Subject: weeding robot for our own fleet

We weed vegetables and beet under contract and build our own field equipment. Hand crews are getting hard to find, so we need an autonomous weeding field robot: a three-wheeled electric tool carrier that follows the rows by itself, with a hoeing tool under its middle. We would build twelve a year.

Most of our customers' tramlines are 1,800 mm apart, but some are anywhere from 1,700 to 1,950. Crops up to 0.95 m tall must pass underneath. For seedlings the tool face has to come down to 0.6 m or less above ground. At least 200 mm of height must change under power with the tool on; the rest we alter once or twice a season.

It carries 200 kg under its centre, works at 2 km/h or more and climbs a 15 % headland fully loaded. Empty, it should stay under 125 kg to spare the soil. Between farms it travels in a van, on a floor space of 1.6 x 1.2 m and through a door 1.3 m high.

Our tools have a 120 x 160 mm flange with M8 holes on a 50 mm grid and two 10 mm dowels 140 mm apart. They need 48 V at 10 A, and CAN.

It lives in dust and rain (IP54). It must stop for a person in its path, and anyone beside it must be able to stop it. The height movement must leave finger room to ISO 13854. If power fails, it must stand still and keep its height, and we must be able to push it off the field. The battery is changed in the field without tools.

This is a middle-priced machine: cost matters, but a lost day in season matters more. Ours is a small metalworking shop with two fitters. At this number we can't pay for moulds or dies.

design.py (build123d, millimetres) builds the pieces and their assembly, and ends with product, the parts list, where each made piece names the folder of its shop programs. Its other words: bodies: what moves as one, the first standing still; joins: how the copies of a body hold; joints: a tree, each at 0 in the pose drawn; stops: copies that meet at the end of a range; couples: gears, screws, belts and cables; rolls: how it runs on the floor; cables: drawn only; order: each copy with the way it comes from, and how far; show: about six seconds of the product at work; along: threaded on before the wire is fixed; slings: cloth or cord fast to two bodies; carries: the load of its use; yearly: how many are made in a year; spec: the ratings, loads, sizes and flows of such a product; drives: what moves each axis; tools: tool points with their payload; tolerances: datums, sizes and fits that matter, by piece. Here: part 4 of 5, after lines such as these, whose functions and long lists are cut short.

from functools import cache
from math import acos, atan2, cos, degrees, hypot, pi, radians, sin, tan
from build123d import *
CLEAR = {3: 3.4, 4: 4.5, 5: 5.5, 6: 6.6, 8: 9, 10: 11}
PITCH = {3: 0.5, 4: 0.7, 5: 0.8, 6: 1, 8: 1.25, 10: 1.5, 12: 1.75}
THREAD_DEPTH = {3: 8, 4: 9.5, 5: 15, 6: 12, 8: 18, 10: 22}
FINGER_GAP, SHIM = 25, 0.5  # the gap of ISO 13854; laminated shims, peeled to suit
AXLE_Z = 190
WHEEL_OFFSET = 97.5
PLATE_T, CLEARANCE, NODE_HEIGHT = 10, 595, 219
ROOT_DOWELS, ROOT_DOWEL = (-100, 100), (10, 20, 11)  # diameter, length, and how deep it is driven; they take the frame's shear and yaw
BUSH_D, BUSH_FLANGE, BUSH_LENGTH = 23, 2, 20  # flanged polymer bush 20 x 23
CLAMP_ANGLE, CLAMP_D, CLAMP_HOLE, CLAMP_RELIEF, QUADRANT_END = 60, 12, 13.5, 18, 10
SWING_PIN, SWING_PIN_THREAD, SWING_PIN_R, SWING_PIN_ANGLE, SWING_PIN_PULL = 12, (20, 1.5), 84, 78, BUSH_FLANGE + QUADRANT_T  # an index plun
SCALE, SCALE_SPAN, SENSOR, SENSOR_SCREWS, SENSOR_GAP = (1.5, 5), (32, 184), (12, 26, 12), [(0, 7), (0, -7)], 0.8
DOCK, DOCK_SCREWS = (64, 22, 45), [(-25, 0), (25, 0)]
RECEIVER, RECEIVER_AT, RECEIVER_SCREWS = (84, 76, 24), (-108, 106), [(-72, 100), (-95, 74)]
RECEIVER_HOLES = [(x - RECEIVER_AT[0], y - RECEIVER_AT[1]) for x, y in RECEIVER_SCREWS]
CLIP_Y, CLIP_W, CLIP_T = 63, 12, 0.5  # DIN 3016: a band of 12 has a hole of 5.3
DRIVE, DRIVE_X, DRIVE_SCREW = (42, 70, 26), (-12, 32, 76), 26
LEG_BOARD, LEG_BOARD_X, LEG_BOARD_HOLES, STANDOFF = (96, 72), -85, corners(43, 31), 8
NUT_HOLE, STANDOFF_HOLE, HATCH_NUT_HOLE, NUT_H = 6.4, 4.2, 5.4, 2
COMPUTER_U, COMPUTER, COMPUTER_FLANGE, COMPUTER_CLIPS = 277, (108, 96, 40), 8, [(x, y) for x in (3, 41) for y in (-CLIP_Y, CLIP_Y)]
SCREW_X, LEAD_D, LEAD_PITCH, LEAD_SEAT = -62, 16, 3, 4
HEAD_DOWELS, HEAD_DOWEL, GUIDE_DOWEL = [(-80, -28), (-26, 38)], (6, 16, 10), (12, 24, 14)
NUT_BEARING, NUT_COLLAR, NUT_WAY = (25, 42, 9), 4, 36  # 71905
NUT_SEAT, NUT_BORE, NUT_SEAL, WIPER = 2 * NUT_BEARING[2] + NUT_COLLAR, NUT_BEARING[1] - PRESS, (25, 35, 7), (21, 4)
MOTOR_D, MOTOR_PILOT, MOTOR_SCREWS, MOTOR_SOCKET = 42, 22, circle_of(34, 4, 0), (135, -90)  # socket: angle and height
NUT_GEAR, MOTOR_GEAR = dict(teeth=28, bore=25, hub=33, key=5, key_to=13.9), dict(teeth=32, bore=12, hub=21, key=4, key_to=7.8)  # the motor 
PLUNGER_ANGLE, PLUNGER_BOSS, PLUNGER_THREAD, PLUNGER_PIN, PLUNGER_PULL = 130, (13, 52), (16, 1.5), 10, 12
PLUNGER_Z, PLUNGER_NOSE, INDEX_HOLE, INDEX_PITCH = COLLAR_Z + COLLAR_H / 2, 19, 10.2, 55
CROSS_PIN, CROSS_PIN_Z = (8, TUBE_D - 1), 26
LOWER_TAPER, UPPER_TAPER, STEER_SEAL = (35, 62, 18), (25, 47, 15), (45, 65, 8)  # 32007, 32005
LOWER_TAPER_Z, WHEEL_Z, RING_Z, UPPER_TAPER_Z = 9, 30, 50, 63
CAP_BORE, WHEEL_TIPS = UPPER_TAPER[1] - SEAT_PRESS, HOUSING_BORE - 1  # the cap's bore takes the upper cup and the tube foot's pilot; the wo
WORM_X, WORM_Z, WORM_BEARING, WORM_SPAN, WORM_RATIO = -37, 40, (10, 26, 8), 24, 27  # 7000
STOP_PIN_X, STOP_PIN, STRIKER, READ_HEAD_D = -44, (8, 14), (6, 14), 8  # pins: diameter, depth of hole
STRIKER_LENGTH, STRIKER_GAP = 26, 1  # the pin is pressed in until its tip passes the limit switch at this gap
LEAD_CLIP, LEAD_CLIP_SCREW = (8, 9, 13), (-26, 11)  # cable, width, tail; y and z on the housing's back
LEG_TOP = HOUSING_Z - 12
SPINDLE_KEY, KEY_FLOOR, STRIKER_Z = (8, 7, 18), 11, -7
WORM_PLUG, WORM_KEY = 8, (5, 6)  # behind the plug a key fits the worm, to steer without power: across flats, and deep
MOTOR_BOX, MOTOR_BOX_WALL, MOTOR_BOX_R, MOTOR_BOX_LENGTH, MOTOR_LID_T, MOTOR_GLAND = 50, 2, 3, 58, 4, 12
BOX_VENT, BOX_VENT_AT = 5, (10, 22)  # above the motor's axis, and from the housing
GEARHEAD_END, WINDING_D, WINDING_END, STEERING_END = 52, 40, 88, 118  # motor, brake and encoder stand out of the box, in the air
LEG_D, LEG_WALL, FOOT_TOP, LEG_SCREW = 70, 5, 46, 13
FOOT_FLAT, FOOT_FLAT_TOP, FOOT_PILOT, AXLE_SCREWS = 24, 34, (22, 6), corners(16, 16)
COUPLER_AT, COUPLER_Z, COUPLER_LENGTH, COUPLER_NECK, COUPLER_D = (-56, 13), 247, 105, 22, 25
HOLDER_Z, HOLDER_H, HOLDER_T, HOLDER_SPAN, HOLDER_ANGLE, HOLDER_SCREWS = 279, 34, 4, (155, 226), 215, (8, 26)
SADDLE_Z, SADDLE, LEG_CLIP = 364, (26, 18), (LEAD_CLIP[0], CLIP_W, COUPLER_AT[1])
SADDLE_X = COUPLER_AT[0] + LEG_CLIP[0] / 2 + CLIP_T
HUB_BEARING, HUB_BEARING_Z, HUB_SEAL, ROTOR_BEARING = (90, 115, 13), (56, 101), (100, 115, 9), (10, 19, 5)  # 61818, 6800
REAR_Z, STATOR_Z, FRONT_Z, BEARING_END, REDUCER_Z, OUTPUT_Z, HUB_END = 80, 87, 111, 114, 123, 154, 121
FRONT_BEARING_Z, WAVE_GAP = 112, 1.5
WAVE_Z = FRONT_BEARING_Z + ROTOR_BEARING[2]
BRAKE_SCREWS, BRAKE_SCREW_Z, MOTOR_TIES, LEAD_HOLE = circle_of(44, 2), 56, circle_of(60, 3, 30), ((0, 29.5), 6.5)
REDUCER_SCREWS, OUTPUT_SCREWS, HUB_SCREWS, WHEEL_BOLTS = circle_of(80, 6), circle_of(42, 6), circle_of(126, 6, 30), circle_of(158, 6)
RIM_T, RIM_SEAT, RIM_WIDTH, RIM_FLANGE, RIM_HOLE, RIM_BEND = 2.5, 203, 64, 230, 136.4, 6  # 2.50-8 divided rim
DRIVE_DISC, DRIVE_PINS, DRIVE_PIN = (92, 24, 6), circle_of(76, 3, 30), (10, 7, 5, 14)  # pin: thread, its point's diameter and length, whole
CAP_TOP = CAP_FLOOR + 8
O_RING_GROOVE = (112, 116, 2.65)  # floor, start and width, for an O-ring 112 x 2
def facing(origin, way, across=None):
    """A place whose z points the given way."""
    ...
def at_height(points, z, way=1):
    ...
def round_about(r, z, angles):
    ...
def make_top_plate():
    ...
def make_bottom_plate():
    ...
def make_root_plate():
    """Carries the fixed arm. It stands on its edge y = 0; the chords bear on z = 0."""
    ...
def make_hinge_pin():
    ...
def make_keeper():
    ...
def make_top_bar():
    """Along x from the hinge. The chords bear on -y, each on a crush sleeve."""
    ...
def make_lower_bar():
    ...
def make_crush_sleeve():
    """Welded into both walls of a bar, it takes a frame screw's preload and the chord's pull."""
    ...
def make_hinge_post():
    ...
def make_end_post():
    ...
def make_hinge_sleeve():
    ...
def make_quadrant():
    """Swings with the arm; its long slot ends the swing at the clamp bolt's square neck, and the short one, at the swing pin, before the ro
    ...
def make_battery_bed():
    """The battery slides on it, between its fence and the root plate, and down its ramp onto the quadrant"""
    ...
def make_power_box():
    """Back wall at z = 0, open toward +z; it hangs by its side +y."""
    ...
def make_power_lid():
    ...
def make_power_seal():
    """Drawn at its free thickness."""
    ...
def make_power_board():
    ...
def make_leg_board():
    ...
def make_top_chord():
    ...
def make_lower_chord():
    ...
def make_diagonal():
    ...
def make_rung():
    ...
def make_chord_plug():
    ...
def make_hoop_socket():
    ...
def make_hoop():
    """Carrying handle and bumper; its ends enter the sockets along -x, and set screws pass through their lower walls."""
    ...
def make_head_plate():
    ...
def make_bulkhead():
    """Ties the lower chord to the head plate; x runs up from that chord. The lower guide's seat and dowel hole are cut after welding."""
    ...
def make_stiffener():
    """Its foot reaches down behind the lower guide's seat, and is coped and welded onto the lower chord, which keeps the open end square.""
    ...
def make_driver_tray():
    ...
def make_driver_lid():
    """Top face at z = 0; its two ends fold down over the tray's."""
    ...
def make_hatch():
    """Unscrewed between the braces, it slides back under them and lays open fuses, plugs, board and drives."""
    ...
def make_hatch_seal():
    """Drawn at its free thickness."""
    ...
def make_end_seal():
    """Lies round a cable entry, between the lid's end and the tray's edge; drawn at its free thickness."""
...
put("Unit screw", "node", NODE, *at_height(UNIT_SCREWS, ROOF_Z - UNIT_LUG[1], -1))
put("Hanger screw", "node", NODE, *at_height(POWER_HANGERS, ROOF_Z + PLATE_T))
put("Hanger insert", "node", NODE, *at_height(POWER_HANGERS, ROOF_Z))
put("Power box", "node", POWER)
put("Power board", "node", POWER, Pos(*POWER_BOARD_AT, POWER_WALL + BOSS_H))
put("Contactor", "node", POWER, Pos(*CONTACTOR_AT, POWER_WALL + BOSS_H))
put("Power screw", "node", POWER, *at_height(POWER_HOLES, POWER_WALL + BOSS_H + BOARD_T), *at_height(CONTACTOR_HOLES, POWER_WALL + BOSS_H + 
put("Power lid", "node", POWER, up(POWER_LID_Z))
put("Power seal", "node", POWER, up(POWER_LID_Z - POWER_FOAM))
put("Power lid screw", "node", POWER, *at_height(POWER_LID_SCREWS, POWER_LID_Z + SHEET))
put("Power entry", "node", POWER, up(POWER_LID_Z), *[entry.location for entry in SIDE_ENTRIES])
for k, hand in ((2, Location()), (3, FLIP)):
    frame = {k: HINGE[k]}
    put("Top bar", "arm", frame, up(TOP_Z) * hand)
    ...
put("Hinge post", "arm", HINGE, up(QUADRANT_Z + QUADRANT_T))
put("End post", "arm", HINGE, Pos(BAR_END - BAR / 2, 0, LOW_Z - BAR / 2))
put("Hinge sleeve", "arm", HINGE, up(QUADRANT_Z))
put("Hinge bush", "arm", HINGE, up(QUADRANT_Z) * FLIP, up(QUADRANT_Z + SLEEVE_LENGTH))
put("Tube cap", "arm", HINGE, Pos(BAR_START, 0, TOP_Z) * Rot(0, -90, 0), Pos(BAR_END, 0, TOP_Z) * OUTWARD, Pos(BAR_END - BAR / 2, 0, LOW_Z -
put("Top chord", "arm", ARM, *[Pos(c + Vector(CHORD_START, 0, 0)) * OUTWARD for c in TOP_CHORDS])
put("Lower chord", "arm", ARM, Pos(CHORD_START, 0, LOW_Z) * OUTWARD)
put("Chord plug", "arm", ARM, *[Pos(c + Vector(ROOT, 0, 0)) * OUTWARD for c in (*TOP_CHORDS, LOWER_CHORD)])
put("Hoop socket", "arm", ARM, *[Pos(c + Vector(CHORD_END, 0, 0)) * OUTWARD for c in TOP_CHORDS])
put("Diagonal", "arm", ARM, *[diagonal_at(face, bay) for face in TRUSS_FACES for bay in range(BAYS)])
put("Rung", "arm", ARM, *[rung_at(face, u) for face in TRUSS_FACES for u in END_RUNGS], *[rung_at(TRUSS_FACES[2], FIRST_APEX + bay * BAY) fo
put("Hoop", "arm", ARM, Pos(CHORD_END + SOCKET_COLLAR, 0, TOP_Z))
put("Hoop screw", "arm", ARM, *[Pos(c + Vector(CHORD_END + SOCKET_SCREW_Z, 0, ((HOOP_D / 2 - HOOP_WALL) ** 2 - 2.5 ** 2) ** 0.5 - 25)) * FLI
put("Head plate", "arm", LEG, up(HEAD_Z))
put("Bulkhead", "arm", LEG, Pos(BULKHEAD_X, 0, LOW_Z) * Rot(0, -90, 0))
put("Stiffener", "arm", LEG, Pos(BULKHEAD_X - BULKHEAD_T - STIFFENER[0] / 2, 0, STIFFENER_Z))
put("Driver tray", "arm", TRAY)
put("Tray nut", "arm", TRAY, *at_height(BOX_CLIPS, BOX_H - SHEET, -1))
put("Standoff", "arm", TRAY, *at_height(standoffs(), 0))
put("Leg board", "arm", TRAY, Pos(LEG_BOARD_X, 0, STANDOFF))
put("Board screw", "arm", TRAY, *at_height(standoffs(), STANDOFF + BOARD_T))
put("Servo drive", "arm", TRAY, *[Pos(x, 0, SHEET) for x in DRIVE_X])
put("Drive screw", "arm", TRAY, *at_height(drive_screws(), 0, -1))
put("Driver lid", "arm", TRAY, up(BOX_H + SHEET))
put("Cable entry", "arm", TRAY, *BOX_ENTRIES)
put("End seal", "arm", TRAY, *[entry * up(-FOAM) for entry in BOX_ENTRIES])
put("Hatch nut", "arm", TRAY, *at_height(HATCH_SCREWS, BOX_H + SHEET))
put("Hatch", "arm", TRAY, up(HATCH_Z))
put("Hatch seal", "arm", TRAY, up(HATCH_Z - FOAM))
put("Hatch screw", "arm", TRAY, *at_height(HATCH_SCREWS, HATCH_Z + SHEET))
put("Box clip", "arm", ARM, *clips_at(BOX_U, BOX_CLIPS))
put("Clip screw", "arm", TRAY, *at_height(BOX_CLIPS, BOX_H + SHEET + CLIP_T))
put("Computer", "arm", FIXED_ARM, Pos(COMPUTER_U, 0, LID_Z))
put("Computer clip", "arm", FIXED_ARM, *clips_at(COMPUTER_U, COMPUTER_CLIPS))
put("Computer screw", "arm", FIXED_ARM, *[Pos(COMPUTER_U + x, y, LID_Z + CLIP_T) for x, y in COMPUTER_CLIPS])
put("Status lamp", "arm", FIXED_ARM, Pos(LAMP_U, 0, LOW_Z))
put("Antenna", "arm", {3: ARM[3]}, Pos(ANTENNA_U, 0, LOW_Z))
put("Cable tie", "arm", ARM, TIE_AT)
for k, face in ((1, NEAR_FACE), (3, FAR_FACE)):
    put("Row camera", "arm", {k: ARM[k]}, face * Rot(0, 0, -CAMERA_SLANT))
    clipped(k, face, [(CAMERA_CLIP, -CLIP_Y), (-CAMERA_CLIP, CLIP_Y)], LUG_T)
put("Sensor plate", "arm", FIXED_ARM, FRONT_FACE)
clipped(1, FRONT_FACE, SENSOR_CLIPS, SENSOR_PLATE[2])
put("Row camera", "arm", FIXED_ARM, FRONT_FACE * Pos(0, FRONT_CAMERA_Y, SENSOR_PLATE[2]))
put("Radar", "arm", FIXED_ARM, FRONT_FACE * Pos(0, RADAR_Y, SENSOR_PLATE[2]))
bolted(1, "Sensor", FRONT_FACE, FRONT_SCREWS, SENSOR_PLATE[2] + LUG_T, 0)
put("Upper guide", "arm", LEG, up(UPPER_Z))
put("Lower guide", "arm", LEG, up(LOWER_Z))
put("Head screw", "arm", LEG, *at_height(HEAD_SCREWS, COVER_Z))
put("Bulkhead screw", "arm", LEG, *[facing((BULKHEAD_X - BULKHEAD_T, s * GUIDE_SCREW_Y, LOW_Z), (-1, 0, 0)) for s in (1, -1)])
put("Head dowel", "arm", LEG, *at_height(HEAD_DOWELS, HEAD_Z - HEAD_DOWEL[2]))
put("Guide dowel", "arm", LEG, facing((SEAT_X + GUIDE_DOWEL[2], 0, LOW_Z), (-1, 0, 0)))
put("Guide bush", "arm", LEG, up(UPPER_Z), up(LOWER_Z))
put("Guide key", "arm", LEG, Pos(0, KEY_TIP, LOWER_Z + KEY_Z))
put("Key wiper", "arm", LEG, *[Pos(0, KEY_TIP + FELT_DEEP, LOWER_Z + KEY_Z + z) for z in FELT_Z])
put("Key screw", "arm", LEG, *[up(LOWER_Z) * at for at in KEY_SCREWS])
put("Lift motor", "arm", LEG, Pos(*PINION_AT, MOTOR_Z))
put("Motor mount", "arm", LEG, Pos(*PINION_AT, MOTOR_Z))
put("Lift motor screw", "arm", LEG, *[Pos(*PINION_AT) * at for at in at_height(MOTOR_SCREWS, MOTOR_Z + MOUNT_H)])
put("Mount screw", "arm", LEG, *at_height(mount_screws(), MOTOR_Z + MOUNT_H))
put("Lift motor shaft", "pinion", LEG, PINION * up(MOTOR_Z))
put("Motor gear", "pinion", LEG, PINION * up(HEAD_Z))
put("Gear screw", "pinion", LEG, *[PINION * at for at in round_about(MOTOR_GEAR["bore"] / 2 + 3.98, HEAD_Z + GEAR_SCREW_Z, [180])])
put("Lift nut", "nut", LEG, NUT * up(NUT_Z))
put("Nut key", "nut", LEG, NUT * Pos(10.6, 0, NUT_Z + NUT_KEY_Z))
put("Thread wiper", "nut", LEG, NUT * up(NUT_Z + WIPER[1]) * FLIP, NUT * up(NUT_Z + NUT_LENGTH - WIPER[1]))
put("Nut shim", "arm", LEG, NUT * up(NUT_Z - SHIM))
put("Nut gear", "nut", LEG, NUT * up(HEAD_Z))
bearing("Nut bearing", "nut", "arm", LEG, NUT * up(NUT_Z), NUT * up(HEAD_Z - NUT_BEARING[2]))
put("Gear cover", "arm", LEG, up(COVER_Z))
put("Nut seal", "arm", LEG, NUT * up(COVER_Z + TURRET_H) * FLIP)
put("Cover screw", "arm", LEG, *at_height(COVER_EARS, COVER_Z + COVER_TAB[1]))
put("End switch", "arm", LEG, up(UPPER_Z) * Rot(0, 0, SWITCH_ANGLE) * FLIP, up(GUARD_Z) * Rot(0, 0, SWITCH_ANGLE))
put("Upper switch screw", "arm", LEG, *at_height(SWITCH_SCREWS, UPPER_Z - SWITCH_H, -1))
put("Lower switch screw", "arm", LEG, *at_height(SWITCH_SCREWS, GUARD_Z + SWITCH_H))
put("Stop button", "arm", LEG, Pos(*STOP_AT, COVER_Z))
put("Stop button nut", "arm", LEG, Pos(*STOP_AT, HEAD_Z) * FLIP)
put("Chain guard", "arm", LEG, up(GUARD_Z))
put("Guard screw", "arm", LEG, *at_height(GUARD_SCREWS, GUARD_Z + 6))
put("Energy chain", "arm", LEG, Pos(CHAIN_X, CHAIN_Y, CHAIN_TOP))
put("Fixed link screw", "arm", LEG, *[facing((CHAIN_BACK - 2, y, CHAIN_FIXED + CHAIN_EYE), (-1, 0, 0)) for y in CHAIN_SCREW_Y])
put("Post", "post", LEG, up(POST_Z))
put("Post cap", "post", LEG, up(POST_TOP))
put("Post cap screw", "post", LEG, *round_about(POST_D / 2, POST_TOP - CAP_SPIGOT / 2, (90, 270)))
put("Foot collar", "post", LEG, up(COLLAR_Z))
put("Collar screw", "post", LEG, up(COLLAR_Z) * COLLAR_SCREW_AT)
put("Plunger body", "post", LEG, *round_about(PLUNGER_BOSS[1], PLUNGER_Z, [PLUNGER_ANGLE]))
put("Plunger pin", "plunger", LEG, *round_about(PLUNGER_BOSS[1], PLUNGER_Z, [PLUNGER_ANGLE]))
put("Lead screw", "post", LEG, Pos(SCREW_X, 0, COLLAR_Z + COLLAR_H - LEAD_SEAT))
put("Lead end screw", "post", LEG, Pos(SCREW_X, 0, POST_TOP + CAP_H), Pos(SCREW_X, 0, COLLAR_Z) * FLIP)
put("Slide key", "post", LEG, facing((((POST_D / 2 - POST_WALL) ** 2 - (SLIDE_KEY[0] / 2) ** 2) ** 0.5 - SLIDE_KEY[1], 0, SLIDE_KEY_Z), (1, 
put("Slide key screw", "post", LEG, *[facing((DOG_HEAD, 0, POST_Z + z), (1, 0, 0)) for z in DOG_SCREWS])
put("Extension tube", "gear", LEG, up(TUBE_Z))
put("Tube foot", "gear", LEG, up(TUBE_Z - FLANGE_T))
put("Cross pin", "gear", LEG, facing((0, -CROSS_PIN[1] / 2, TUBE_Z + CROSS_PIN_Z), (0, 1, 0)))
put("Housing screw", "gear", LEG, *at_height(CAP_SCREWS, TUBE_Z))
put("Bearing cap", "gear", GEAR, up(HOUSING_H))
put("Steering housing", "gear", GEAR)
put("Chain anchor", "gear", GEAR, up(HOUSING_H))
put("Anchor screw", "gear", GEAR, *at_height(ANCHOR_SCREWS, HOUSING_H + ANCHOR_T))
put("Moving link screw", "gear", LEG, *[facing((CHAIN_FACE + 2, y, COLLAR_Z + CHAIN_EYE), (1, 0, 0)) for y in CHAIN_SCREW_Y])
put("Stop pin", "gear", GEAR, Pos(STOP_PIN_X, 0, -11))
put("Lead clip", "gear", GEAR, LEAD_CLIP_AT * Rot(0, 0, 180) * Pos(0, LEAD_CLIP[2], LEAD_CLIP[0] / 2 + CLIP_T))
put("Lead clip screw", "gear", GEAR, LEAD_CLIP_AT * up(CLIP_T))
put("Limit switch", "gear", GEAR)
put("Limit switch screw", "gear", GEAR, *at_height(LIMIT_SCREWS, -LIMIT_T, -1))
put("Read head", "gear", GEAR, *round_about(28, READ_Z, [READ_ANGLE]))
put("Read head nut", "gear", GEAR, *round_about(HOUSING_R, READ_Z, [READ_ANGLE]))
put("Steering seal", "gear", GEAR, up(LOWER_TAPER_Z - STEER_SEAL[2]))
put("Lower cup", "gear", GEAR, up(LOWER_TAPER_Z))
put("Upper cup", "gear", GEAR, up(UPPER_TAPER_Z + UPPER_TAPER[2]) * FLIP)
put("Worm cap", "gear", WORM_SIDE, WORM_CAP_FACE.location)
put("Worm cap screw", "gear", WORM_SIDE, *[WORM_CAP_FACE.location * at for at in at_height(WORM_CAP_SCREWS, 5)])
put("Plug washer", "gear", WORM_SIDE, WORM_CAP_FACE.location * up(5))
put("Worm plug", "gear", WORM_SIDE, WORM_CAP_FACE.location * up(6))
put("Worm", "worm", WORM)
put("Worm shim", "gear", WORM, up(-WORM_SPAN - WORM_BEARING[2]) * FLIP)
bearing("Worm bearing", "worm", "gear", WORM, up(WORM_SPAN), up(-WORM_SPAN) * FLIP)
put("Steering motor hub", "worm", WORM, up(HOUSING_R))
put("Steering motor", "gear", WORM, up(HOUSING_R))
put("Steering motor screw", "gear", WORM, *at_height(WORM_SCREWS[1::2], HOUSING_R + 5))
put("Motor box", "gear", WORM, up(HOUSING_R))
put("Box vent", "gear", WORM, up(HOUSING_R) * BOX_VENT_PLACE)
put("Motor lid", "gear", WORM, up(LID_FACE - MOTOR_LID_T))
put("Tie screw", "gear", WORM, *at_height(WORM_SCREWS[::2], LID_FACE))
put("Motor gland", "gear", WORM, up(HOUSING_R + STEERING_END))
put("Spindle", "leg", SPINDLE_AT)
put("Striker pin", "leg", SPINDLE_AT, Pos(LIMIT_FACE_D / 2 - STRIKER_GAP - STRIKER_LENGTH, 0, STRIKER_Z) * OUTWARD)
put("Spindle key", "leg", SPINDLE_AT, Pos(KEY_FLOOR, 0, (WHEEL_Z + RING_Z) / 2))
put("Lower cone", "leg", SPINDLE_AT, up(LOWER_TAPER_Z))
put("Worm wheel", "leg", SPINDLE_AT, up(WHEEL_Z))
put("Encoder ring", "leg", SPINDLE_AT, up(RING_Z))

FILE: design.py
put("Upper cone", "leg", SPINDLE_AT, up(UPPER_TAPER_Z + UPPER_TAPER[2]) * FLIP)
put("Locknut", "leg", SPINDLE_AT, up(UPPER_TAPER_Z + UPPER_TAPER[2]))
put("Lower leg", "leg", SWIVEL, up(AXLE_Z + FOOT_TOP))
put("Upper leg screw", "leg", SWIVEL, *round_about(LEG_D / 2, LEG_TOP - LEG_SCREW, LEG_SCREW_ANGLES))
put("Lower leg screw", "leg", SWIVEL, *round_about(LEG_D / 2, AXLE_Z + FOOT_TOP + LEG_SCREW, LEG_SCREW_ANGLES))
put("Foot", "leg", SWIVEL, up(AXLE_Z))
put("Foot screw", "leg", SWIVEL, *[up(AXLE_Z) * at for at in FOOT_SCREW_PLACES])
put("Coupler holder", "leg", SWIVEL, up(HOLDER_Z))
put("Holder screw", "leg", SWIVEL, *holder_screws(LEG_D / 2 + HOLDER_T, HOLDER_Z))
put("Coupler", "leg", SWIVEL, Pos(*COUPLER_AT, COUPLER_Z))
put("Lead saddle", "leg", SWIVEL, up(SADDLE_Z))
put("Leg clip", "leg", SWIVEL, facing((*COUPLER_AT, SADDLE_Z), (-1, 0, 0), (0, 0, 1)))
put("Saddle screw", "leg", SWIVEL, *round_about(CLIP_T - SADDLE_X, SADDLE_Z, [180]))
put("Axle gland", "leg", AXLE, up(-FOOT_FLAT) * FLIP)
put("Axle screw", "leg", AXLE, *at_height(AXLE_SCREWS, -FOOT_FLAT, -1))
for name in ("Stub axle", "Encoder", "Brake", "Rear shield", "Stator", "Front shield", "Hub spacer", "Reducer case"):
    put(name, "leg", AXLE)
put("Lead bush", "leg", AXLE, Pos(*LEAD_HOLE[0]))
put("Brake screw", "leg", AXLE, *at_height(BRAKE_SCREWS, BRAKE_SCREW_Z, -1))
put("Motor tie screw", "leg", AXLE, *at_height(MOTOR_TIES, REAR_Z, -1))
put("Wave washer", "leg", AXLE, up(WAVE_Z))
put("Reducer screw", "leg", AXLE, *at_height(REDUCER_SCREWS, 144))
for name in ("Rotor shaft", "Rotor", "Brake disc", "Encoder disc", "Reducer sun"):
    put(name, "rotor", AXLE)
bearing("Rotor bearing", "rotor", "leg", AXLE, up(STATOR_Z) * FLIP, up(FRONT_BEARING_Z))
bearing("Hub bearing", "leg", "wheel", AXLE, up(HUB_BEARING_Z[0] + HUB_BEARING[2]) * FLIP, up(HUB_BEARING_Z[1]))
for name in ("Hub", "Hub cap", "Reducer carrier"):
    put(name, "wheel", AXLE)
put("Hub seal", "wheel", AXLE, up(45.5))
put("O-ring", "wheel", AXLE, up(O_RING_GROOVE[1] + O_RING_GROOVE[2] / 2))
put("Hub screw", "wheel", AXLE, *at_height(HUB_SCREWS, 127))
put("Drive disc", "wheel", AXLE, up(OUTPUT_Z))
put("Sealing washer", "wheel", AXLE, *at_height(DRIVE_PINS, CAP_TOP))
put("Drive pin", "wheel", AXLE, *at_height(DRIVE_PINS, CAP_TOP + 1))
put("Output screw", "wheel", AXLE, *at_height(OUTPUT_SCREWS, OUTPUT_Z + DRIVE_DISC[2]))
put("Rim half", "wheel", AXLE, up(WHEEL_OFFSET) * FLIP, up(WHEEL_OFFSET))
put("Tyre", "wheel", AXLE, up(WHEEL_OFFSET))
put("Wheel bolt", "wheel", AXLE, *at_height(WHEEL_BOLTS, WHEEL_OFFSET + RIM_T))


if __name__ == "__main__":
    assembly = Compound(children=[
        *[at * make_bottom_plate() for at in places("Bottom plate")],  # Bottom plate
        *[at * make_top_plate() for at in places("Top plate")],  # Top plate
        *[at * make_root_plate() for at in places("Root plate")],  # Root plate
        *[at * make_hinge_pin() for at in places("Hinge pin")],  # Hinge pin
        *[at * make_keeper() for at in places("Keeper")],  # Keeper
        *[at * make_battery_bed() for at in places("Battery bed")],  # Battery bed
        *[at * make_power_box() for at in places("Power box")],  # Power box
        *[at * make_power_lid() for at in places("Power lid")],  # Power lid
        *[at * make_power_seal() for at in places("Power seal")],  # Power seal
        *[at * make_power_board() for at in places("Power board")],  # Power board
        *[at * make_top_bar() for at in places("Top bar")],  # Top bar
        *[at * make_lower_bar() for at in places("Lower bar")],  # Lower bar
        *[at * make_crush_sleeve() for at in places("Crush sleeve")],  # Crush sleeve
        *[at * make_hinge_post() for at in places("Hinge post")],  # Hinge post
        *[at * make_end_post() for at in places("End post")],  # End post
        *[at * make_hinge_sleeve() for at in places("Hinge sleeve")],  # Hinge sleeve
        *[at * make_quadrant() for at in places("Quadrant")],  # Quadrant
        *[at * make_top_chord() for at in places("Top chord")],  # Top chord
        *[at * make_lower_chord() for at in places("Lower chord")],  # Lower chord
        *[at * make_chord_plug() for at in places("Chord plug")],  # Chord plug
        *[at * make_hoop_socket() for at in places("Hoop socket")],  # Hoop socket
        *[at * make_diagonal() for at in places("Diagonal")],  # Diagonal
        *[at * make_rung() for at in places("Rung")],  # Rung
        *[at * make_head_plate() for at in places("Head plate")],  # Head plate
        *[at * make_bulkhead() for at in places("Bulkhead")],  # Bulkhead
        *[at * make_stiffener() for at in places("Stiffener")],  # Stiffener
        *[at * make_hoop() for at in places("Hoop")],  # Hoop
        *[at * make_driver_tray() for at in places("Driver tray")],  # Driver tray
        *[at * make_driver_lid() for at in places("Driver lid")],  # Driver lid
        *[at * make_hatch() for at in places("Hatch")],  # Hatch
        *[at * make_hatch_seal() for at in places("Hatch seal")],  # Hatch seal
        *[at * make_end_seal() for at in places("End seal")],  # End seal
        *[at * make_leg_board() for at in places("Leg board")],  # Leg board
        *[at * make_sensor_plate() for at in places("Sensor plate")],  # Sensor plate
        *[at * make_upper_guide() for at in places("Upper guide")],  # Upper guide
        *[at * make_lower_guide() for at in places("Lower guide")],  # Lower guide
        *[at * make_guide_bush() for at in places("Guide bush")],  # Guide bush
        *[at * make_guide_key() for at in places("Guide key")],  # Guide key
        *[at * make_key_wiper() for at in places("Key wiper")],  # Key wiper
        *[at * make_motor_mount() for at in places("Motor mount")],  # Motor mount
        *[at * make_motor_gear() for at in places("Motor gear")],  # Motor gear
        *[at * make_nut_gear() for at in places("Nut gear")],  # Nut gear
        *[at * make_gear_cover() for at in places("Gear cover")],  # Gear cover
        *[at * make_chain_guard() for at in places("Chain guard")],  # Chain guard
        *[at * make_post() for at in places("Post")],  # Post
        *[at * make_post_cap() for at in places("Post cap")],  # Post cap
        *[at * make_foot_collar() for at in places("Foot collar")],  # Foot collar
        *[at * make_slide_key() for at in places("Slide key")],  # Slide key
        *[at * make_extension_tube() for at in places("Extension tube")],  # Extension tube
        *[at * make_tube_foot() for at in places("Tube foot")],  # Tube foot
        *[at * make_bearing_cap() for at in places("Bearing cap")],  # Bearing cap
        *[at * make_steering_housing() for at in places("Steering housing")],  # Steering housing
        *[at * make_worm_cap() for at in places("Worm cap")],  # Worm cap
        *[at * make_motor_box() for at in places("Motor box")],  # Motor box
        *[at * make_motor_lid() for at in places("Motor lid")],  # Motor lid
        *[at * make_chain_anchor() for at in places("Chain anchor")],  # Chain anchor
        *[at * make_spindle() for at in places("Spindle")],  # Spindle
        *[at * make_lower_leg() for at in places("Lower leg")],  # Lower leg
        *[at * make_foot() for at in places("Foot")],  # Foot
        *[at * make_coupler_holder() for at in places("Coupler holder")],  # Coupler holder
        *[at * make_lead_saddle() for at in places("Lead saddle")],  # Lead saddle
        *[at * make_stub_axle() for at in places("Stub axle")],  # Stub axle
        *[at * make_rear_shield() for at in places("Rear shield")],  # Rear shield
        *[at * make_front_shield() for at in places("Front shield")],  # Front shield
        *[at * make_rotor_shaft() for at in places("Rotor shaft")],  # Rotor shaft
        *[at * make_hub_spacer() for at in places("Hub spacer")],  # Hub spacer
        *[at * make_hub() for at in places("Hub")],  # Hub
        *[at * make_drive_disc() for at in places("Drive disc")],  # Drive disc
        *[at * make_hub_cap() for at in places("Hub cap")],  # Hub cap
        *[at * make_rim_half() for at in places("Rim half")],  # Rim half
        *[at * sunk_screw(8, 25) for at in places("Floor screw")],  # Floor screw
        *[at * sunk_screw(8, 25) for at in places("Roof screw")],  # Roof screw
        *[at * dowel(*ROOT_DOWEL[:2]) for at in places("Root dowel")],  # Root dowel
        *[at * cap_screw(10, 30) for at in places("Root screw")],  # Root screw
        *[at * button_screw(8, 16) for at in places("Keeper screw")],  # Keeper screw
        *[at * make_carriage_bolt() for at in places("Clamp bolt")],  # Clamp bolt
        *[at * ring(18, 36, BUSH_FLANGE) for at in places("Friction washer")],  # Friction washer
        *[at * ring(13, 24, 2.5) for at in places("Clamp washer")],  # Clamp washer
        *[at * make_clamp_nut() for at in places("Clamp nut")],  # Clamp nut
        *[at * plunger_body(SWING_PIN, SWING_PIN_THREAD[0], PLATE_T, 24) for at in places("Swing pin body")],  # Swing pin body
        *[at * plunger_pin(SWING_PIN, PLATE_T + SWING_PIN_PULL) for at in places("Swing pin")],  # Swing pin
        *[at * make_swing_scale() for at in places("Swing scale")],  # Swing scale
        *[at * block(SENSOR, SENSOR_SCREWS, CLEAR[4]) for at in places("Swing sensor")],  # Swing sensor
        *[at * button_screw(4, 20) for at in places("Swing sensor screw")],  # Swing sensor screw
        *[at * make_parking_bracket() for at in places("Parking bracket")],  # Parking bracket
        *[at * make_parking_leg() for at in places("Parking leg")],  # Parking leg
        *[at * cap_screw(6, 20) for at in places("Parking screw")],  # Parking screw
        *[at * make_tool_socket() for at in places("Tool socket")],  # Tool socket
        *[at * ring(COUPLER_D, 31, 5) for at in places("Tool socket nut")],  # Tool socket nut
        *[at * sunk_screw(5, 20) for at in places("Bed screw")],  # Bed screw
        *[at * sunk_screw(5, 20) for at in places("Dock screw")],  # Dock screw
        *[at * make_battery_dock() for at in places("Battery dock")],  # Battery dock
        *[at * make_battery() for at in places("Battery")],  # Battery
        *[at * make_star_knob() for at in places("Star knob")],  # Star knob
        *[at * make_receiver() for at in places("Receiver")],  # Receiver
        *[at * sunk_screw(5, 16) for at in places("Receiver screw")],  # Receiver screw
        *[at * sunk_screw(5, 20) for at in places("Hanger screw")],  # Hanger screw
        *[at * ring(5, 6, 9, -9) for at in places("Hanger insert")],  # Hanger insert
        *[at * make_contactor() for at in places("Contactor")],  # Contactor
        *[at * roof_unit("Converter", 6) for at in places("Converter")],  # Converter
        *[at * roof_unit("Brake chopper", 5) for at in places("Brake chopper")],  # Brake chopper
        *[at * roof_unit("Safety relay") for at in places("Safety relay")],  # Safety relay
        *[at * button_screw(4, 10) for at in places("Unit screw")],  # Unit screw
        *[at * tapping_screw() for at in places("Power screw")],  # Power screw
        *[at * tapping_screw() for at in places("Power lid screw")],  # Power lid screw
        *[at * make_cable_entry() for at in places("Power entry")],  # Power entry
        *[at * cap_screw(10, 45) for at in places("Frame screw")],  # Frame screw
        *[at * make_hinge_bush() for at in places("Hinge bush")],  # Hinge bush
        *[at * make_tube_cap() for at in places("Tube cap")],  # Tube cap
        *[at * set_screw(6, 25) for at in places("Hoop screw")],  # Hoop screw
        *[at * drilled([(6.4, -0.9), (6.4, 0), (8.7, 0), (8.7, 2), (5, 2), (5, -0.9)]) for at in places("Tray nut")],  # Tray nut
        *[at * drilled([(5.4, -0.9), (5.4, 0), (7.9, 0), (7.9, NUT_H), (4, NUT_H), (4, -0.9)]) for at in places("Hatch nut")],  # Hatch nut
        *[at * button_screw(4, 6) for at in places("Hatch screw")],  # Hatch screw
        *[at * ring(3, 4.2, STANDOFF) for at in places("Standoff")],  # Standoff
        *[at * cap_screw(3, 6) for at in places("Board screw")],  # Board screw
        *[at * make_servo_drive() for at in places("Servo drive")],  # Servo drive
        *[at * button_screw(4, 8) for at in places("Drive screw")],  # Drive screw
        *[at * make_cable_entry() for at in places("Cable entry")],  # Cable entry
        *[at * make_p_clip() for at in places("Box clip")],  # Box clip
        *[at * button_screw(5, 6) for at in places("Clip screw")],  # Clip screw
        *[at * make_computer() for at in places("Computer")],  # Computer
        *[at * make_p_clip() for at in places("Computer clip")],  # Computer clip
        *[at * button_screw(5, 8) for at in places("Computer screw")],  # Computer screw
        *[at * make_status_lamp() for at in places("Status lamp")],  # Status lamp
        *[at * make_antenna() for at in places("Antenna")],  # Antenna
        *[at * make_row_camera() for at in places("Row camera")],  # Row camera
        *[at * make_radar() for at in places("Radar")],  # Radar
        *[at * make_p_clip() for at in places("Sensor clip")],  # Sensor clip
        *[at * cap_screw(5, 10) for at in places("Sensor clip screw")],  # Sensor clip screw
        *[at * hex_nut(5, 4.7) for at in places("Sensor clip nut")],  # Sensor clip nut
        *[at * cap_screw(5, 12) for at in places("Sensor screw")],  # Sensor screw
        *[at * hex_nut(5, 4.7) for at in places("Sensor nut")],  # Sensor nut
        *[at * make_cable_tie() for at in places("Cable tie")],  # Cable tie
        *[at * cap_screw(8, 30) for at in places("Head screw")],  # Head screw
        *[at * cap_screw(10, 30) for at in places("Bulkhead screw")],  # Bulkhead screw
        *[at * dowel(*HEAD_DOWEL[:2]) for at in places("Head dowel")],  # Head dowel
        *[at * dowel(*GUIDE_DOWEL[:2]) for at in places("Guide dowel")],  # Guide dowel
        *[at * cap_screw(5, 16) for at in places("Key screw")],  # Key screw
        *[at * make_lift_motor() for at in places("Lift motor")],  # Lift motor
        *[at * make_lift_motor_shaft() for at in places("Lift motor shaft")],  # Lift motor shaft
        *[at * button_screw(4, 20) for at in places("Lift motor screw")],  # Lift motor screw
        *[at * button_screw(4, 16) for at in places("Mount screw")],  # Mount screw
        *[at * set_screw(4, 4) for at in places("Gear screw")],  # Gear screw
        *[at * make_lift_nut() for at in places("Lift nut")],  # Lift nut
        *[at * make_lead_screw() for at in places("Lead screw")],  # Lead screw
        *[at * parallel_key(NUT_GEAR["key"], 3, 14) for at in places("Nut key")],  # Nut key
        *[at * ring(LEAD_D, WIPER[0] + 0.04, WIPER[1]) for at in places("Thread wiper")],  # Thread wiper
        *[at * ring(NUT_WAY, NUT_BORE - 0.1, SHIM) for at in places("Nut shim")],  # Nut shim
        *[at * lip_seal(NUT_SEAL) for at in places("Nut seal")],  # Nut seal
        *[at * inner_ring(NUT_BEARING) for at in places("Nut bearing inner")],  # Nut bearing inner
        *[at * outer_ring(NUT_BEARING) for at in places("Nut bearing outer")],  # Nut bearing outer
        *[at * cap_screw(3, 10) for at in places("Cover screw")],  # Cover screw
        *[at * make_end_switch() for at in places("End switch")],  # End switch
        *[at * cap_screw(3, 16) for at in places("Upper switch screw")],  # Upper switch screw
        *[at * cap_screw(3, 16) for at in places("Lower switch screw")],  # Lower switch screw
        *[at * make_stop_button() for at in places("Stop button")],  # Stop button
        *[at * ring(16, 20, 4) for at in places("Stop button nut")],  # Stop button nut
        *[at * cap_screw(5, 16) for at in places("Guard screw")],  # Guard screw
        *[at * make_energy_chain() for at in places("Energy chain")],  # Energy chain
        *[at * tapping_screw() for at in places("Fixed link screw")],  # Fixed link screw
        *[at * button_screw(6, 12) for at in places("Post cap screw")],  # Post cap screw
        *[at * cap_screw(8, 30) for at in places("Collar screw")],  # Collar screw
        *[at * plunger_body(PLUNGER_PIN, PLUNGER_THREAD[0], PLUNGER_NOSE, 19) for at in places("Plunger body")],  # Plunger body
        *[at * plunger_pin(PLUNGER_PIN, PLUNGER_NOSE + PLUNGER_PULL) for at in places("Plunger pin")],  # Plunger pin
        *[at * button_screw(8, 30) for at in places("Lead end screw")],  # Lead end screw
        *[at * sunk_screw(4, 8) for at in places("Slide key screw")],  # Slide key screw
        *[at * dowel(*CROSS_PIN) for at in places("Cross pin")],  # Cross pin
        *[at * button_screw(4, 10) for at in places("Moving link screw")],  # Moving link screw
        *[at * button_screw(4, 10) for at in places("Anchor screw")],  # Anchor screw
        *[at * button_screw(5, 35) for at in places("Housing screw")],  # Housing screw
        *[at * dowel(8, 24) for at in places("Stop pin")],  # Stop pin
        *[at * p_clip(*LEAD_CLIP, 4) for at in places("Lead clip")],  # Lead clip
        *[at * button_screw(4, 8) for at in places("Lead clip screw")],  # Lead clip screw
        *[at * make_limit_switch() for at in places("Limit switch")],  # Limit switch
        *[at * cap_screw(4, 20) for at in places("Limit switch screw")],  # Limit switch screw
        *[at * drilled([(8, 0), (8, 26), (9, 26), (9, 32, 1), (0, 32), (0, 0)]) for at in places("Read head")],  # Read head
        *[at * hex_nut(8, 6.8) for at in places("Read head nut")],  # Read head nut
        *[at * ring(5.3, LEAD_HOLE[1] + 0.04, STATOR_Z - REAR_Z, REAR_Z) for at in places("Lead bush")],  # Lead bush
        *[at * make_encoder_ring() for at in places("Encoder ring")],  # Encoder ring
        *[at * lip_seal(STEER_SEAL) for at in places("Steering seal")],  # Steering seal
        *[at * taper_cup(LOWER_TAPER) for at in places("Lower cup")],  # Lower cup
        *[at * taper_cone(LOWER_TAPER) for at in places("Lower cone")],  # Lower cone
        *[at * taper_cup(UPPER_TAPER) for at in places("Upper cup")],  # Upper cup
        *[at * taper_cone(UPPER_TAPER) for at in places("Upper cone")],  # Upper cone
        *[at * cap_screw(4, 12) for at in places("Worm cap screw")],  # Worm cap screw
        *[at * ring(8.2, 11.5, 1) for at in places("Plug washer")],  # Plug washer
        *[at * button_screw(WORM_PLUG, 10) for at in places("Worm plug")],  # Worm plug
        *[at * ring(19, WORM_BEARING[1] - 0.1, SHIM) for at in places("Worm shim")],  # Worm shim
        *[at * make_worm() for at in places("Worm")],  # Worm
        *[at * make_worm_wheel() for at in places("Worm wheel")],  # Worm wheel
        *[at * inner_ring(WORM_BEARING) for at in places("Worm bearing inner")],  # Worm bearing inner
        *[at * outer_ring(WORM_BEARING) for at in places("Worm bearing outer")],  # Worm bearing outer
        *[at * make_steering_motor() for at in places("Steering motor")],  # Steering motor
        *[at * make_steering_motor_hub() for at in places("Steering motor hub")],  # Steering motor hub
        *[at * cap_screw(4, 12) for at in places("Steering motor screw")],  # Steering motor screw
        *[at * cap_screw(4, 70) for at in places("Tie screw")],  # Tie screw
        *[at * drilled([(BOX_VENT + 0.04, -3, 0.5), (BOX_VENT + 0.04, 0), (9, 0), (9, 2.5, 1), (0, 2.5), (0, -3)]) for at in places("Box vent")],  # Box vent
        *[at * gland(12, 15, 22, 6.5) for at in places("Motor gland")],  # Motor gland
        *[at * dowel(STRIKER[0], STRIKER_LENGTH) for at in places("Striker pin")],  # Striker pin
        *[at * parallel_key(*SPINDLE_KEY) for at in places("Spindle key")],  # Spindle key
        *[at * make_locknut() for at in places("Locknut")],  # Locknut
        *[at * button_screw(6, 12) for at in places("Upper leg screw")],  # Upper leg screw
        *[at * button_screw(6, 16) for at in places("Lower leg screw")],  # Lower leg screw
        *[at * cap_screw(6, 10) for at in places("Foot screw")],  # Foot screw
        *[at * button_screw(5, 10) for at in places("Holder screw")],  # Holder screw
        *[at * make_coupler() for at in places("Coupler")],  # Coupler
        *[at * p_clip(*LEG_CLIP, 5) for at in places("Leg clip")],  # Leg clip
        *[at * button_screw(5, 30) for at in places("Saddle screw")],  # Saddle screw
        *[at * gland(16, 19, 25, 9) for at in places("Axle gland")],  # Axle gland
        *[at * cap_screw(8, 60) for at in places("Axle screw")],  # Axle screw
        *[at * make_encoder() for at in places("Encoder")],  # Encoder
        *[at * make_encoder_disc() for at in places("Encoder disc")],  # Encoder disc
        *[at * make_brake() for at in places("Brake")],  # Brake
        *[at * make_brake_disc() for at in places("Brake disc")],  # Brake disc
        *[at * cap_screw(3, 30) for at in places("Brake screw")],  # Brake screw
        *[at * cap_screw(3, 40) for at in places("Motor tie screw")],  # Motor tie screw
        *[at * make_wave_washer() for at in places("Wave washer")],  # Wave washer
        *[at * make_stator() for at in places("Stator")],  # Stator
        *[at * ring(25, 40, 18, 90) for at in places("Rotor")],  # Rotor
        *[at * inner_ring(ROTOR_BEARING) for at in places("Rotor bearing inner")],  # Rotor bearing inner
        *[at * outer_ring(ROTOR_BEARING) for at in places("Rotor bearing outer")],  # Rotor bearing outer
        *[at * make_reducer_case() for at in places("Reducer case")],  # Reducer case
        *[at * make_reducer_sun() for at in places("Reducer sun")],  # Reducer sun
        *[at * make_reducer_carrier() for at in places("Reducer carrier")],  # Reducer carrier
        *[at * cap_screw(5, 40) for at in places("Reducer screw")],  # Reducer screw
        *[at * inner_ring(HUB_BEARING) for at in places("Hub bearing inner")],  # Hub bearing inner

        *[at * outer_ring(HUB_BEARING) for at in places("Hub bearing outer")],  # Hub bearing outer
        *[at * lip_seal(HUB_SEAL) for at in places("Hub seal")],  # Hub seal
        *[at * make_o_ring() for at in places("O-ring")],  # O-ring
        *[at * cap_screw(5, 16) for at in places("Hub screw")],  # Hub screw
        *[at * ring(10.2, 13.5, 1) for at in places("Sealing washer")],  # Sealing washer
        *[at * sunk_screw(6, 16) for at in places("Output screw")],  # Output screw
        *[at * make_drive_pin() for at in places("Drive pin")],  # Drive pin
        *[at * make_tyre() for at in places("Tyre")],  # Tyre
        *[at * hex_bolt(8, 16) for at in places("Wheel bolt")],  # Wheel bolt
    ])


# ---------------------------------------------------------------- product

AL, SHEET_AL, STEEL, ALLOY, POM, NYLON = "aluminium 6061-T6", "aluminium 5052-H32", "structural steel S355", "alloy steel 42CrMo4", "acetal (POM)", "PA12"
EPDM_FOAM = "foam"  # closed-cell EPDM, self-adhesive
SILVER, DARK, WHITE, BLACK = "aluminium", "#3f434b paint", "#dfe0e2 paint", "black plastic"
PARKING = "folding support leg 615 long, 150 kg, with a spring detent up and down"
PLUNGER = "spring index plunger M16x1.5, hardened stainless pin 10 x 12, with rest position"
SWING_PLUNGER = "spring index plunger M20x1.5, short thread, hardened stainless pin 12 x 8, with rest position"
STEERING_MOTOR = "brushless gear motor 48 V 95 W, 0.13 Nm at 7000 rpm, planetary 26:1, 2.7 Nm, hollow shaft, with encoder and spring-applied brake 24 V 5 W, 0.15 Nm, sealed IP65"
WORM_SET = f"worm gearbox set, 37 centres, module 2, 27:1, hardened worm with a hexagon socket {WORM_KEY[0]} in its free end, and bronze wheel, {WHEEL_TIPS} over its tips"
LIFT_MOTOR = "brushless gear motor 48 V 100 W, planetary 22:1, 5.5 Nm, with encoder and socket, sealed IP65"


def made(folder, material, finish):
    return {"folder": folder, "material": material, "finish": finish}


def bought(name, finish=None, grams=None, threads=None, **more):
    return {key: value for key, value in dict(bought=name, finish=finish, grams=grams, threads=threads, **more).items() if value}


def female(d, spots, start, end, pitch=None):
    return [{"male": False, "d": d, "pitch": pitch or PITCH[d], "from": [x, y, start], "to": [x, y, end]} for x, y in spots]


def male(d, start, end, pitch=None):
    return [dict(thread, male=True) for thread in female(d, [(0, 0)], start, end, pitch)]


PIECES = {
    "Bottom plate": made("bottom_plate", AL, DARK),
    "Top plate": made("top_plate", AL, "#767b8a paint"),
    "Root plate": made("root_plate", AL, DARK),
    "Hinge pin": made("hinge_pin", "stainless steel 303", "stainless steel"),
    "Keeper": made("keeper", "stainless steel 304", "stainless steel"),
    "Battery bed": made("battery_bed", POM, BLACK),
    "Power box": made("power_box", NYLON, BLACK),
    "Power lid": made("power_lid", SHEET_AL, DARK),
    "Power seal": made("power_seal", EPDM_FOAM, "black rubber"),
    "Power board": made("power_board", "FR4", "green"),
    "Top bar": made("top_bar", STEEL, DARK),
    "Lower bar": made("lower_bar", STEEL, DARK),
    "Crush sleeve": made("crush_sleeve", STEEL, DARK),
    "Hinge post": made("hinge_post", STEEL, DARK),
    "End post": made("end_post", STEEL, DARK),
    "Hinge sleeve": made("hinge_sleeve", STEEL, DARK),
    "Quadrant": made("quadrant", STEEL, DARK),
    "Top chord": made("top_chord", AL, SILVER),
    "Lower chord": made("lower_chord", AL, SILVER),
    "Chord plug": made("chord_plug", AL, SILVER),
    "Hoop socket": made("hoop_socket", AL, SILVER),
    "Diagonal": made("diagonal", AL, SILVER),
    "Rung": made("rung", AL, SILVER),
    "Head plate": made("head_plate", AL, SILVER),
    "Bulkhead": made("bulkhead", AL, SILVER),
    "Stiffener": made("stiffener", AL, SILVER),
    "Hoop": made("hoop", "mild steel S235", "#6a6e74 paint"),
    "Driver tray": made("driver_tray", SHEET_AL, WHITE),
    "Driver lid": made("driver_lid", SHEET_AL, WHITE),
    "Hatch": made("hatch", SHEET_AL, WHITE),
    "Hatch seal": made("hatch_seal", EPDM_FOAM, "black rubber"),
    "End seal": made("end_seal", EPDM_FOAM, "black rubber"),
    "Leg board": made("leg_board", "FR4", "green"),
    "Sensor plate": made("sensor_plate", SHEET_AL, DARK),
    "Upper guide": made("upper_guide", AL, SILVER),
    "Lower guide": made("lower_guide", AL, SILVER),
    "Guide bush": made("guide_bush", POM, "white plastic"),
    "Guide key": made("guide_key", "phosphor bronze", "bronze"),
    "Key wiper": made("key_wiper", "felt", "white felt"),
    "Motor mount": made("motor_mount", AL, SILVER),
    "Motor gear": made("motor_gear", "steel C45", "blackened steel"),
    "Nut gear": made("nut_gear", "steel C45", "blackened steel"),
    "Gear cover": made("gear_cover", NYLON, BLACK),
    "Chain guard": made("chain_guard", NYLON, "#b5182b plastic"),
    "Post": made("post", AL, SILVER),
    "Post cap": made("post_cap", AL, SILVER),
    "Foot collar": made("foot_collar", AL, SILVER),
    "Slide key": made("slide_key", "stainless steel 304", "stainless steel"),
    "Extension tube": made("extension_tube", AL, SILVER),
    "Tube foot": made("tube_foot", AL, SILVER),
    "Bearing cap": made("bearing_cap", AL, SILVER),
    "Steering housing": made("steering_housing", AL, SILVER),
    "Worm cap": made("worm_cap", AL, SILVER),
    "Motor box": made("motor_box", AL, SILVER),
    "Motor lid": made("motor_lid", AL, SILVER),
    "Chain anchor": made("chain_anchor", "mild steel S235", DARK),
    "Spindle": made("spindle", ALLOY, "zinc steel"),
    "Lower leg": made("lower_leg", AL, SILVER),
    "Foot": made("foot", AL, SILVER),
    "Coupler holder": made("coupler_holder", NYLON, BLACK),
    "Lead saddle": made("lead_saddle", NYLON, "white plastic"),
    "Stub axle": made("stub_axle", "aluminium 7075-T6", SILVER),
    "Rear shield": made("rear_shield", AL, SILVER),
    "Front shield": made("front_shield", AL, SILVER),
    "Rotor shaft": made("rotor_shaft", ALLOY, "steel"),
    "Hub spacer": made("hub_spacer", AL, SILVER),
    "Hub": made("hub", AL, "black aluminium"),
    "Drive disc": made("drive_disc", STEEL, "zinc steel"),
    "Hub cap": made("hub_cap", AL, "black aluminium"),
    "Rim half": made("rim_half", SHEET_AL, SILVER),
    "Floor screw": bought("ISO10642 M8x25"),
    "Roof screw": bought("ISO10642 M8x25"),
    "Root dowel": bought("ISO2338 10x20"),
    "Root screw": bought("ISO4762 M10x30"),
    "Keeper screw": bought("ISO7380 M8x16"),
    "Clamp bolt": bought("carriage bolt DIN 603 M12x40, class 10.9", "zinc steel", 58, male(12, -10, -40)),
    "Friction washer": bought("friction washer 18 x 36 x 2, stainless, carbide-coated on both faces", "steel", 12),
    "Clamp washer": bought("ISO7089 M12"),
    "Clamp nut": bought("full-height locking nut ISO 7040 M12, class 10", "zinc steel", 19, female(CLAMP_D, [(0, 0)], 0, 14.4)),
    "Swing pin body": bought(SWING_PLUNGER, "stainless steel", 40, male(SWING_PIN_THREAD[0], 0, -PLATE_T, SWING_PIN_THREAD[1])),
    "Swing pin": bought(SWING_PLUNGER, BLACK, 35),
    "Swing scale": bought("absolute magnetic scale tape 5 x 1.5, 340 long, self-adhesive", "#444444 paint", 10),
    "Swing sensor": bought("absolute magnetic read head for scale tape, gap 0.3 to 1.3, CANopen, 24 V, IP67", BLACK, 20),
    "Swing sensor screw": bought("ISO7380 M4x20"),
    "Parking bracket": bought(PARKING, DARK, 220),
    "Parking leg": bought(PARKING, DARK, 800),
    "Parking screw": bought("ISO4762 M6x20"),
    "Tool socket": bought("hybrid panel socket with screw cap, keyed, 2 x 20 A and 6 signals, IP67", "#2a2a2c plastic", 45, male(COUPLER_D, 19, 0, 1.5)),
    "Tool socket nut": bought("ring nut M25x1.5", BLACK, 3, female(COUPLER_D, [(0, 0)], 0, 5, 1.5)),
    "Bed screw": bought("ISO10642 M5x20"),
    "Dock screw": bought("ISO10642 M5x20"),
    "Battery dock": bought("blind-mate battery socket 60 V 60 A, floating contacts, IP65 mated", BLACK, 80, female(5, DOCK_SCREWS, 0, 12)),
    "Battery": bought("lithium-ion battery 48 V 25 Ah with protection board, thermistor, 60 A fuse, isolator and charging socket, sealed IP65", "#26282c plastic", 7500, [{"male": False, "d": 8, "pitch": PITCH[8], "from": [0, *BATTERY_THREAD], "to": [13, *BATTERY_THREAD]}]),
    "Star knob": bought("star knob M8x30 with locking patch", BLACK, 25, male(8, 0, -30)),
    "Receiver": bought("RTK satellite receiver with domed patch antenna and inertial sensor, 24 V 3 W, IP67", "white plastic", 290, female(5, RECEIVER_HOLES, RECEIVER[2], RECEIVER[2] - 10)),
    "Receiver screw": bought("ISO10642 M5x16"),
    "Hanger screw": bought("ISO10642 M5x20"),
    "Hanger insert": bought("INSERT M5x9"),
    "Contactor": bought("DC contactor 48 V 100 A with mirror contact, coil 48 V, pull-in delayed 0.5 s", BLACK, 190),
    "Converter": bought("DC converter 48 V to 24 V, 100 W, potted, IP67", "black aluminium", 150),
    "Brake chopper": bought("brake chopper with resistor, 56 V, 200 W on a plate, 500 W peak, potted, IP67", "black aluminium", 220),
    "Safety relay": bought("safety relay 24 V, two inputs of two channels each, with monitored reset and contactor feedback, potted, IP67", BLACK, 180),
    "Unit screw": bought("ISO7380 M4x10"),
    "Power screw": bought("TAPPING 2.9x9.5"),
    "Power lid screw": bought("TAPPING 2.9x9.5"),
    "Power entry": bought("cable entry grommet, 8 membranes, EPDM", "black rubber", 12),
    "Frame screw": bought("ISO4762 M10x45"),
    "Hinge bush": bought("flanged polymer bush 20 x 23 x 22", "#3a3a3a plastic", 4),
    "Tube cap": bought("end cap for square tube 35 x 3", BLACK, 6),
    "Hoop screw": bought("ISO4026 M6x25"),
    "Tray nut": bought("CLINCH M5"),
    "Hatch nut": bought("CLINCH M4"),
    "Hatch screw": bought("ISO7380 M4x6"),
    "Standoff": bought("STANDOFF M3x8"),
    "Board screw": bought("ISO4762 M3x6"),
    "Servo drive": bought("servo drive 48 V 10 A, 25 A peak, CANopen, two-channel safe torque off", "#30343c plastic", 110, female(4, [(0, DRIVE_SCREW), (0, -DRIVE_SCREW)], 0, 9)),
    "Drive screw": bought("ISO7380 M4x8"),
    "Cable entry": bought("cable entry grommet, 8 membranes, EPDM", "black rubber", 12),
    "Box clip": bought("P-clip DIN 3016 35 x 12, hole 5.3, stainless band", "stainless steel", 8, flexible=True),
    "Clip screw": bought("ISO7380 M5x6"),
    "Computer": bought("fanless computer 24 V 20 W with CAN, three PoE ports, and a two-channel radio stop receiver with antenna socket, sealed IP65", "#1c1c1e paint", 700, female(5, COMPUTER_CLIPS, 0, -COMPUTER_FLANGE)),
    "Computer clip": bought("P-clip DIN 3016 35 x 12, hole 5.3, stainless band", "stainless steel", 8, flexible=True),
    "Computer screw": bought("ISO7380 M5x8"),
    "Status lamp": bought("status lamp with buzzer, 24 V 2 W, on a pipe clip with screwed strap", "white plastic", 60),
    "Antenna": bought("radio antenna on a pipe clip with screwed strap", BLACK, 35),
    "Row camera": bought("stereo row camera, Ethernet powered, 5 W, IP67", "#303034 plastic", 160),
    "Radar": bought("safety radar 24 V 3 W on a tilting foot, field 100 degrees x 5 m, two safe outputs, PL d, IP67", "#303034 plastic", 220),
    "Sensor clip": bought("P-clip DIN 3016 35 x 12, hole 5.3, stainless band", "stainless steel", 8, flexible=True),
    "Sensor clip screw": bought("ISO4762 M5x10"),
    "Sensor clip nut": bought("ISO4032 M5"),
    "Sensor screw": bought("ISO4762 M5x12"),
    "Sensor nut": bought("ISO4032 M5"),
    "Cable tie": bought("cable tie 4.8 x 200, weatherproof nylon", BLACK, 1, flexible=True),
    "Head screw": bought("ISO4762 M8x30"),
    "Bulkhead screw": bought("ISO4762 M10x30"),
    "Head dowel": bought("ISO2338 6x16"),
    "Guide dowel": bought("ISO2338 12x24"),
    "Key screw": bought("ISO4762 M5x16"),
    "Lift motor": bought(LIFT_MOTOR, "#26282c paint", 850, female(4, MOTOR_SCREWS, 0, -9)),
    "Lift motor shaft": bought(LIFT_MOTOR, "steel", 40),
    "Lift motor screw": bought("ISO7380 M4x20"),
    "Mount screw": bought("ISO7380 M4x16"),
    "Gear screw": bought("ISO4026 M4x4"),
    "Lift nut": bought("lead screw set Tr16x3, rolled stainless screw with tapped ends and bronze drive nut", "bronze", 130),
    "Lead screw": bought("lead screw set Tr16x3, rolled stainless screw with tapped ends and bronze drive nut", "stainless steel", 670, female(8, [(0, 0)], 0, THREAD_DEPTH[8]) + female(8, [(0, 0)], LEAD_LENGTH, LEAD_LENGTH - THREAD_DEPTH[8])),
    "Nut key": bought("parallel key DIN 6885 5 x 3 x 14", "steel", 2),
    "Thread wiper": bought("thread wiper Tr16x3, 21 x 4, polyurethane rubber", "black rubber", 1),
    "Nut shim": bought("laminated bearing shim 36 x 42, peeled to 0.5 or so for no end play", "stainless steel", 1.5),
    "Nut seal": bought("lip seal 25 x 35 x 7, rubber NBR", "black rubber", 5),
    "Nut bearing inner": bought("angular contact ball bearing 71905-2RZ", "steel", 15),
    "Nut bearing outer": bought("angular contact ball bearing 71905-2RZ", "steel", 28),
    "Cover screw": bought("ISO4762 M3x10"),
    "End switch": bought("inductive end switch 24 V, 2 mm on any metal", "#c0281e plastic", 12),
    "Upper switch screw": bought("ISO4762 M3x16"),
    "Lower switch screw": bought("ISO4762 M3x16"),
    "Stop button": bought("emergency stop button 16 mm, two break contacts", "#c0281e plastic", 25, male(16, 0, -14, 1)),
    "Stop button nut": bought("ring nut M16x1", BLACK, 2, female(16, [(0, 0)], 0, 4, 1)),
    "Guard screw": bought("ISO4762 M5x16"),
    "Energy chain": bought("energy chain 30 x 20, radius 38", BLACK, 230, material="TPU"),
    "Fixed link screw": bought("TAPPING 2.9x9.5"),
    "Post cap screw": bought("ISO7380 M6x12"),
    "Collar screw": bought("ISO4762 M8x30"),
    "Plunger body": bought(PLUNGER, "stainless steel", 35, male(PLUNGER_THREAD[0], 0, -PLUNGER_NOSE, PLUNGER_THREAD[1])),
    "Plunger pin": bought(PLUNGER, BLACK, 35),
    "Lead end screw": bought("ISO7380 M8x30"),
    "Slide key screw": bought("ISO10642 M4x8"),
    "Cross pin": bought("dowel pin ISO 2338 8 m6 x 55, shortened to 54", "steel", 21),
    "Moving link screw": bought("ISO7380 M4x10"),
    "Anchor screw": bought("ISO7380 M4x10"),
    "Housing screw": bought("ISO7380 M5x35"),
    "Stop pin": bought("hardened dowel pin ISO 8734 8 x 24", "steel", 9),
    "Lead clip": bought("P-clip DIN 3016 8 x 9, hole 4.3, stainless band", "stainless steel", 2, flexible=True),
    "Lead clip screw": bought("ISO7380 M4x8"),
    "Limit switch": bought("twin inductive limit switch 24 V, 2 mm on steel", BLACK, 25),
    "Limit switch screw": bought("ISO4762 M4x20"),
    "Read head": bought("absolute magnetic ring encoder, 14 bit, read head M8", "stainless steel", 15, male(8, 26, 0, 1.25)),
    "Read head nut": bought("ISO4032 M8"),
    "Lead bush": bought("cable bush 6.5, nylon", "white plastic", 0.1),
    "Encoder ring": bought("magnet ring on spacer hub for an absolute magnetic ring encoder, 14 bit", "#444444 paint", 90),
    "Steering seal": bought("lip seal 45 x 65 x 8, rubber NBR", "black rubber", 20),
    "Lower cup": bought("taper roller bearing 32007", "steel", 75),
    "Lower cone": bought("taper roller bearing 32007", "steel", 150),
    "Upper cup": bought("taper roller bearing 32005", "steel", 40),
    "Upper cone": bought("taper roller bearing 32005", "steel", 75),
    "Worm cap screw": bought("ISO4762 M4x12"),
    "Plug washer": bought("sealing ring DIN 7603 8 x 11.5 x 1, copper", "copper", 0.5),
    "Worm plug": bought("ISO7380 M8x10"),
    "Worm shim": bought("laminated bearing shim 19 x 26, peeled to 0.5 or so for no end play", "stainless steel", 1),
    "Worm": bought(WORM_SET, "steel", 105),
    "Worm wheel": bought(WORM_SET, "bronze", 230),
    "Worm bearing inner": bought("angular contact ball bearing 7000", "steel", 6),
    "Worm bearing outer": bought("angular contact ball bearing 7000", "steel", 13),
    "Steering motor": bought(STEERING_MOTOR, "#26282c paint", 800, female(MOTOR_GLAND, [(0, 0)], STEERING_END, STEERING_END - 9, 1.5)),
    "Steering motor hub": bought(STEERING_MOTOR, "steel", 30),
    "Steering motor screw": bought("ISO4762 M4x12"),
    "Tie screw": bought("ISO4762 M4x70"),
    "Box vent": bought("push-in membrane vent 5, IP67, rubber EPDM", "black rubber", 0.3),
    "Motor gland": bought("GLAND M12"),
    "Striker pin": bought("hardened dowel pin ISO 8734 6 x 26", "steel", 6),
    "Spindle key": bought("parallel key DIN 6885 8 x 7 x 18", "steel", 7),
    "Locknut": bought("self-locking shaft nut M20x1", "steel", 20, female(20, [(0, 0)], 0, 6, 1)),
    "Upper leg screw": bought("ISO7380 M6x12"),
    "Lower leg screw": bought("ISO7380 M6x16"),
    "Foot screw": bought("ISO4762 M6x10", "stainless steel"),
    "Holder screw": bought("ISO7380 M5x10", "stainless steel"),
    "Coupler": bought("hybrid in-line plug and socket, keyed, 3 x 20 A and 10 signals, with sealed shells and cable glands, IP67", "#2a2a2c plastic", 110),
    "Leg clip": bought("P-clip DIN 3016 8 x 12, hole 5.3, stainless band", "stainless steel", 2, flexible=True),
    "Saddle screw": bought("ISO7380 M5x30"),
    "Axle gland": bought("GLAND M16"),
    "Axle screw": bought("ISO4762 M8x60"),
    "Encoder": bought("incremental encoder, 1024 lines", BLACK, 20),
    "Encoder disc": bought("incremental encoder, 1024 lines", "steel", 5),
    "Brake": bought("spring-applied brake 24 V 8 W, 2 Nm", "steel", 230),
    "Brake disc": bought("spring-applied brake 24 V 8 W, 2 Nm", "brown plastic", 20),
    "Brake screw": bought("ISO4762 M3x30"),
    "Motor tie screw": bought("ISO4762 M3x40"),
    "Wave washer": bought("wave spring washer for a bearing bore of 19, 0.2 thick", "steel", 0.1, flexible=True),
    "Stator": bought("frameless brushless motor 70 x 18, 48 V 270 W, 1.24 Nm", "copper", 290),
    "Rotor": bought("frameless brushless motor 70 x 18, 48 V 270 W, 1.24 Nm", "#555555 paint", 95),
    "Rotor bearing inner": bought("BEARING 6800"),
    "Rotor bearing outer": bought("BEARING 6800"),
    "Reducer case": bought("planetary reducer 90, two stages, 50:1, flange output", "steel", 620),
    "Reducer sun": bought("planetary reducer 90, two stages, 50:1, flange output", "steel", 12),
    "Reducer carrier": bought("planetary reducer 90, two stages, 50:1, flange output", "steel", 400, female(6, OUTPUT_SCREWS, OUTPUT_Z, OUTPUT_Z - 12)),
    "Reducer screw": bought("ISO4762 M5x40"),
    "Hub bearing inner": bought("ball bearing 61818-2RS C4", "steel", 110),
    "Hub bearing outer": bought("ball bearing 61818-2RS C4", "steel", 170),
    "Hub seal": bought("lip seal 100 x 115 x 9, rubber NBR", "black rubber", 30),
    "O-ring": bought("ORING 112x2"),
    "Hub screw": bought("ISO4762 M5x16"),
    "Sealing washer": bought("sealing ring DIN 7603 10 x 13.5 x 1, copper", "copper", 0.6),
    "Output screw": bought("ISO10642 M6x16"),
    "Drive pin": bought("hexagon screw with dog point DIN 561 M10x14, class 8.8", "zinc steel", 15, male(DRIVE_PIN[0], 0, DRIVE_PIN[2] - DRIVE_PIN[3])),
    "Tyre": bought("ribbed tyre 3.50-8, foam-filled, rubber NR", "#4a4440 rubber", 2600),
    "Wheel bolt": bought("ISO4017 M8x16"),
}


def named(k, name):
    """The copies of a piece that belong to arm k, with their places."""
    return {f"{name}-{n + 1}": place for n, (arm, _, place) in enumerate(COPIES[name]) if arm == k}


def of(k, *names):
    return [copy for name in names for copy in named(k, name)]


def point(frame, *xyz):
    return [round(v, 3) for v in (frame * Pos(*xyz)).position]


def way(frame, *xyz):
    return [round(v, 5) + 0 for v in (frame * Pos(*xyz)).position - frame.position]


def carrier(body, k):
    return "node" if k == 0 or (k, body) == (1, "arm") else f"{body} {k}"


BODIES = {"gear 1": []}
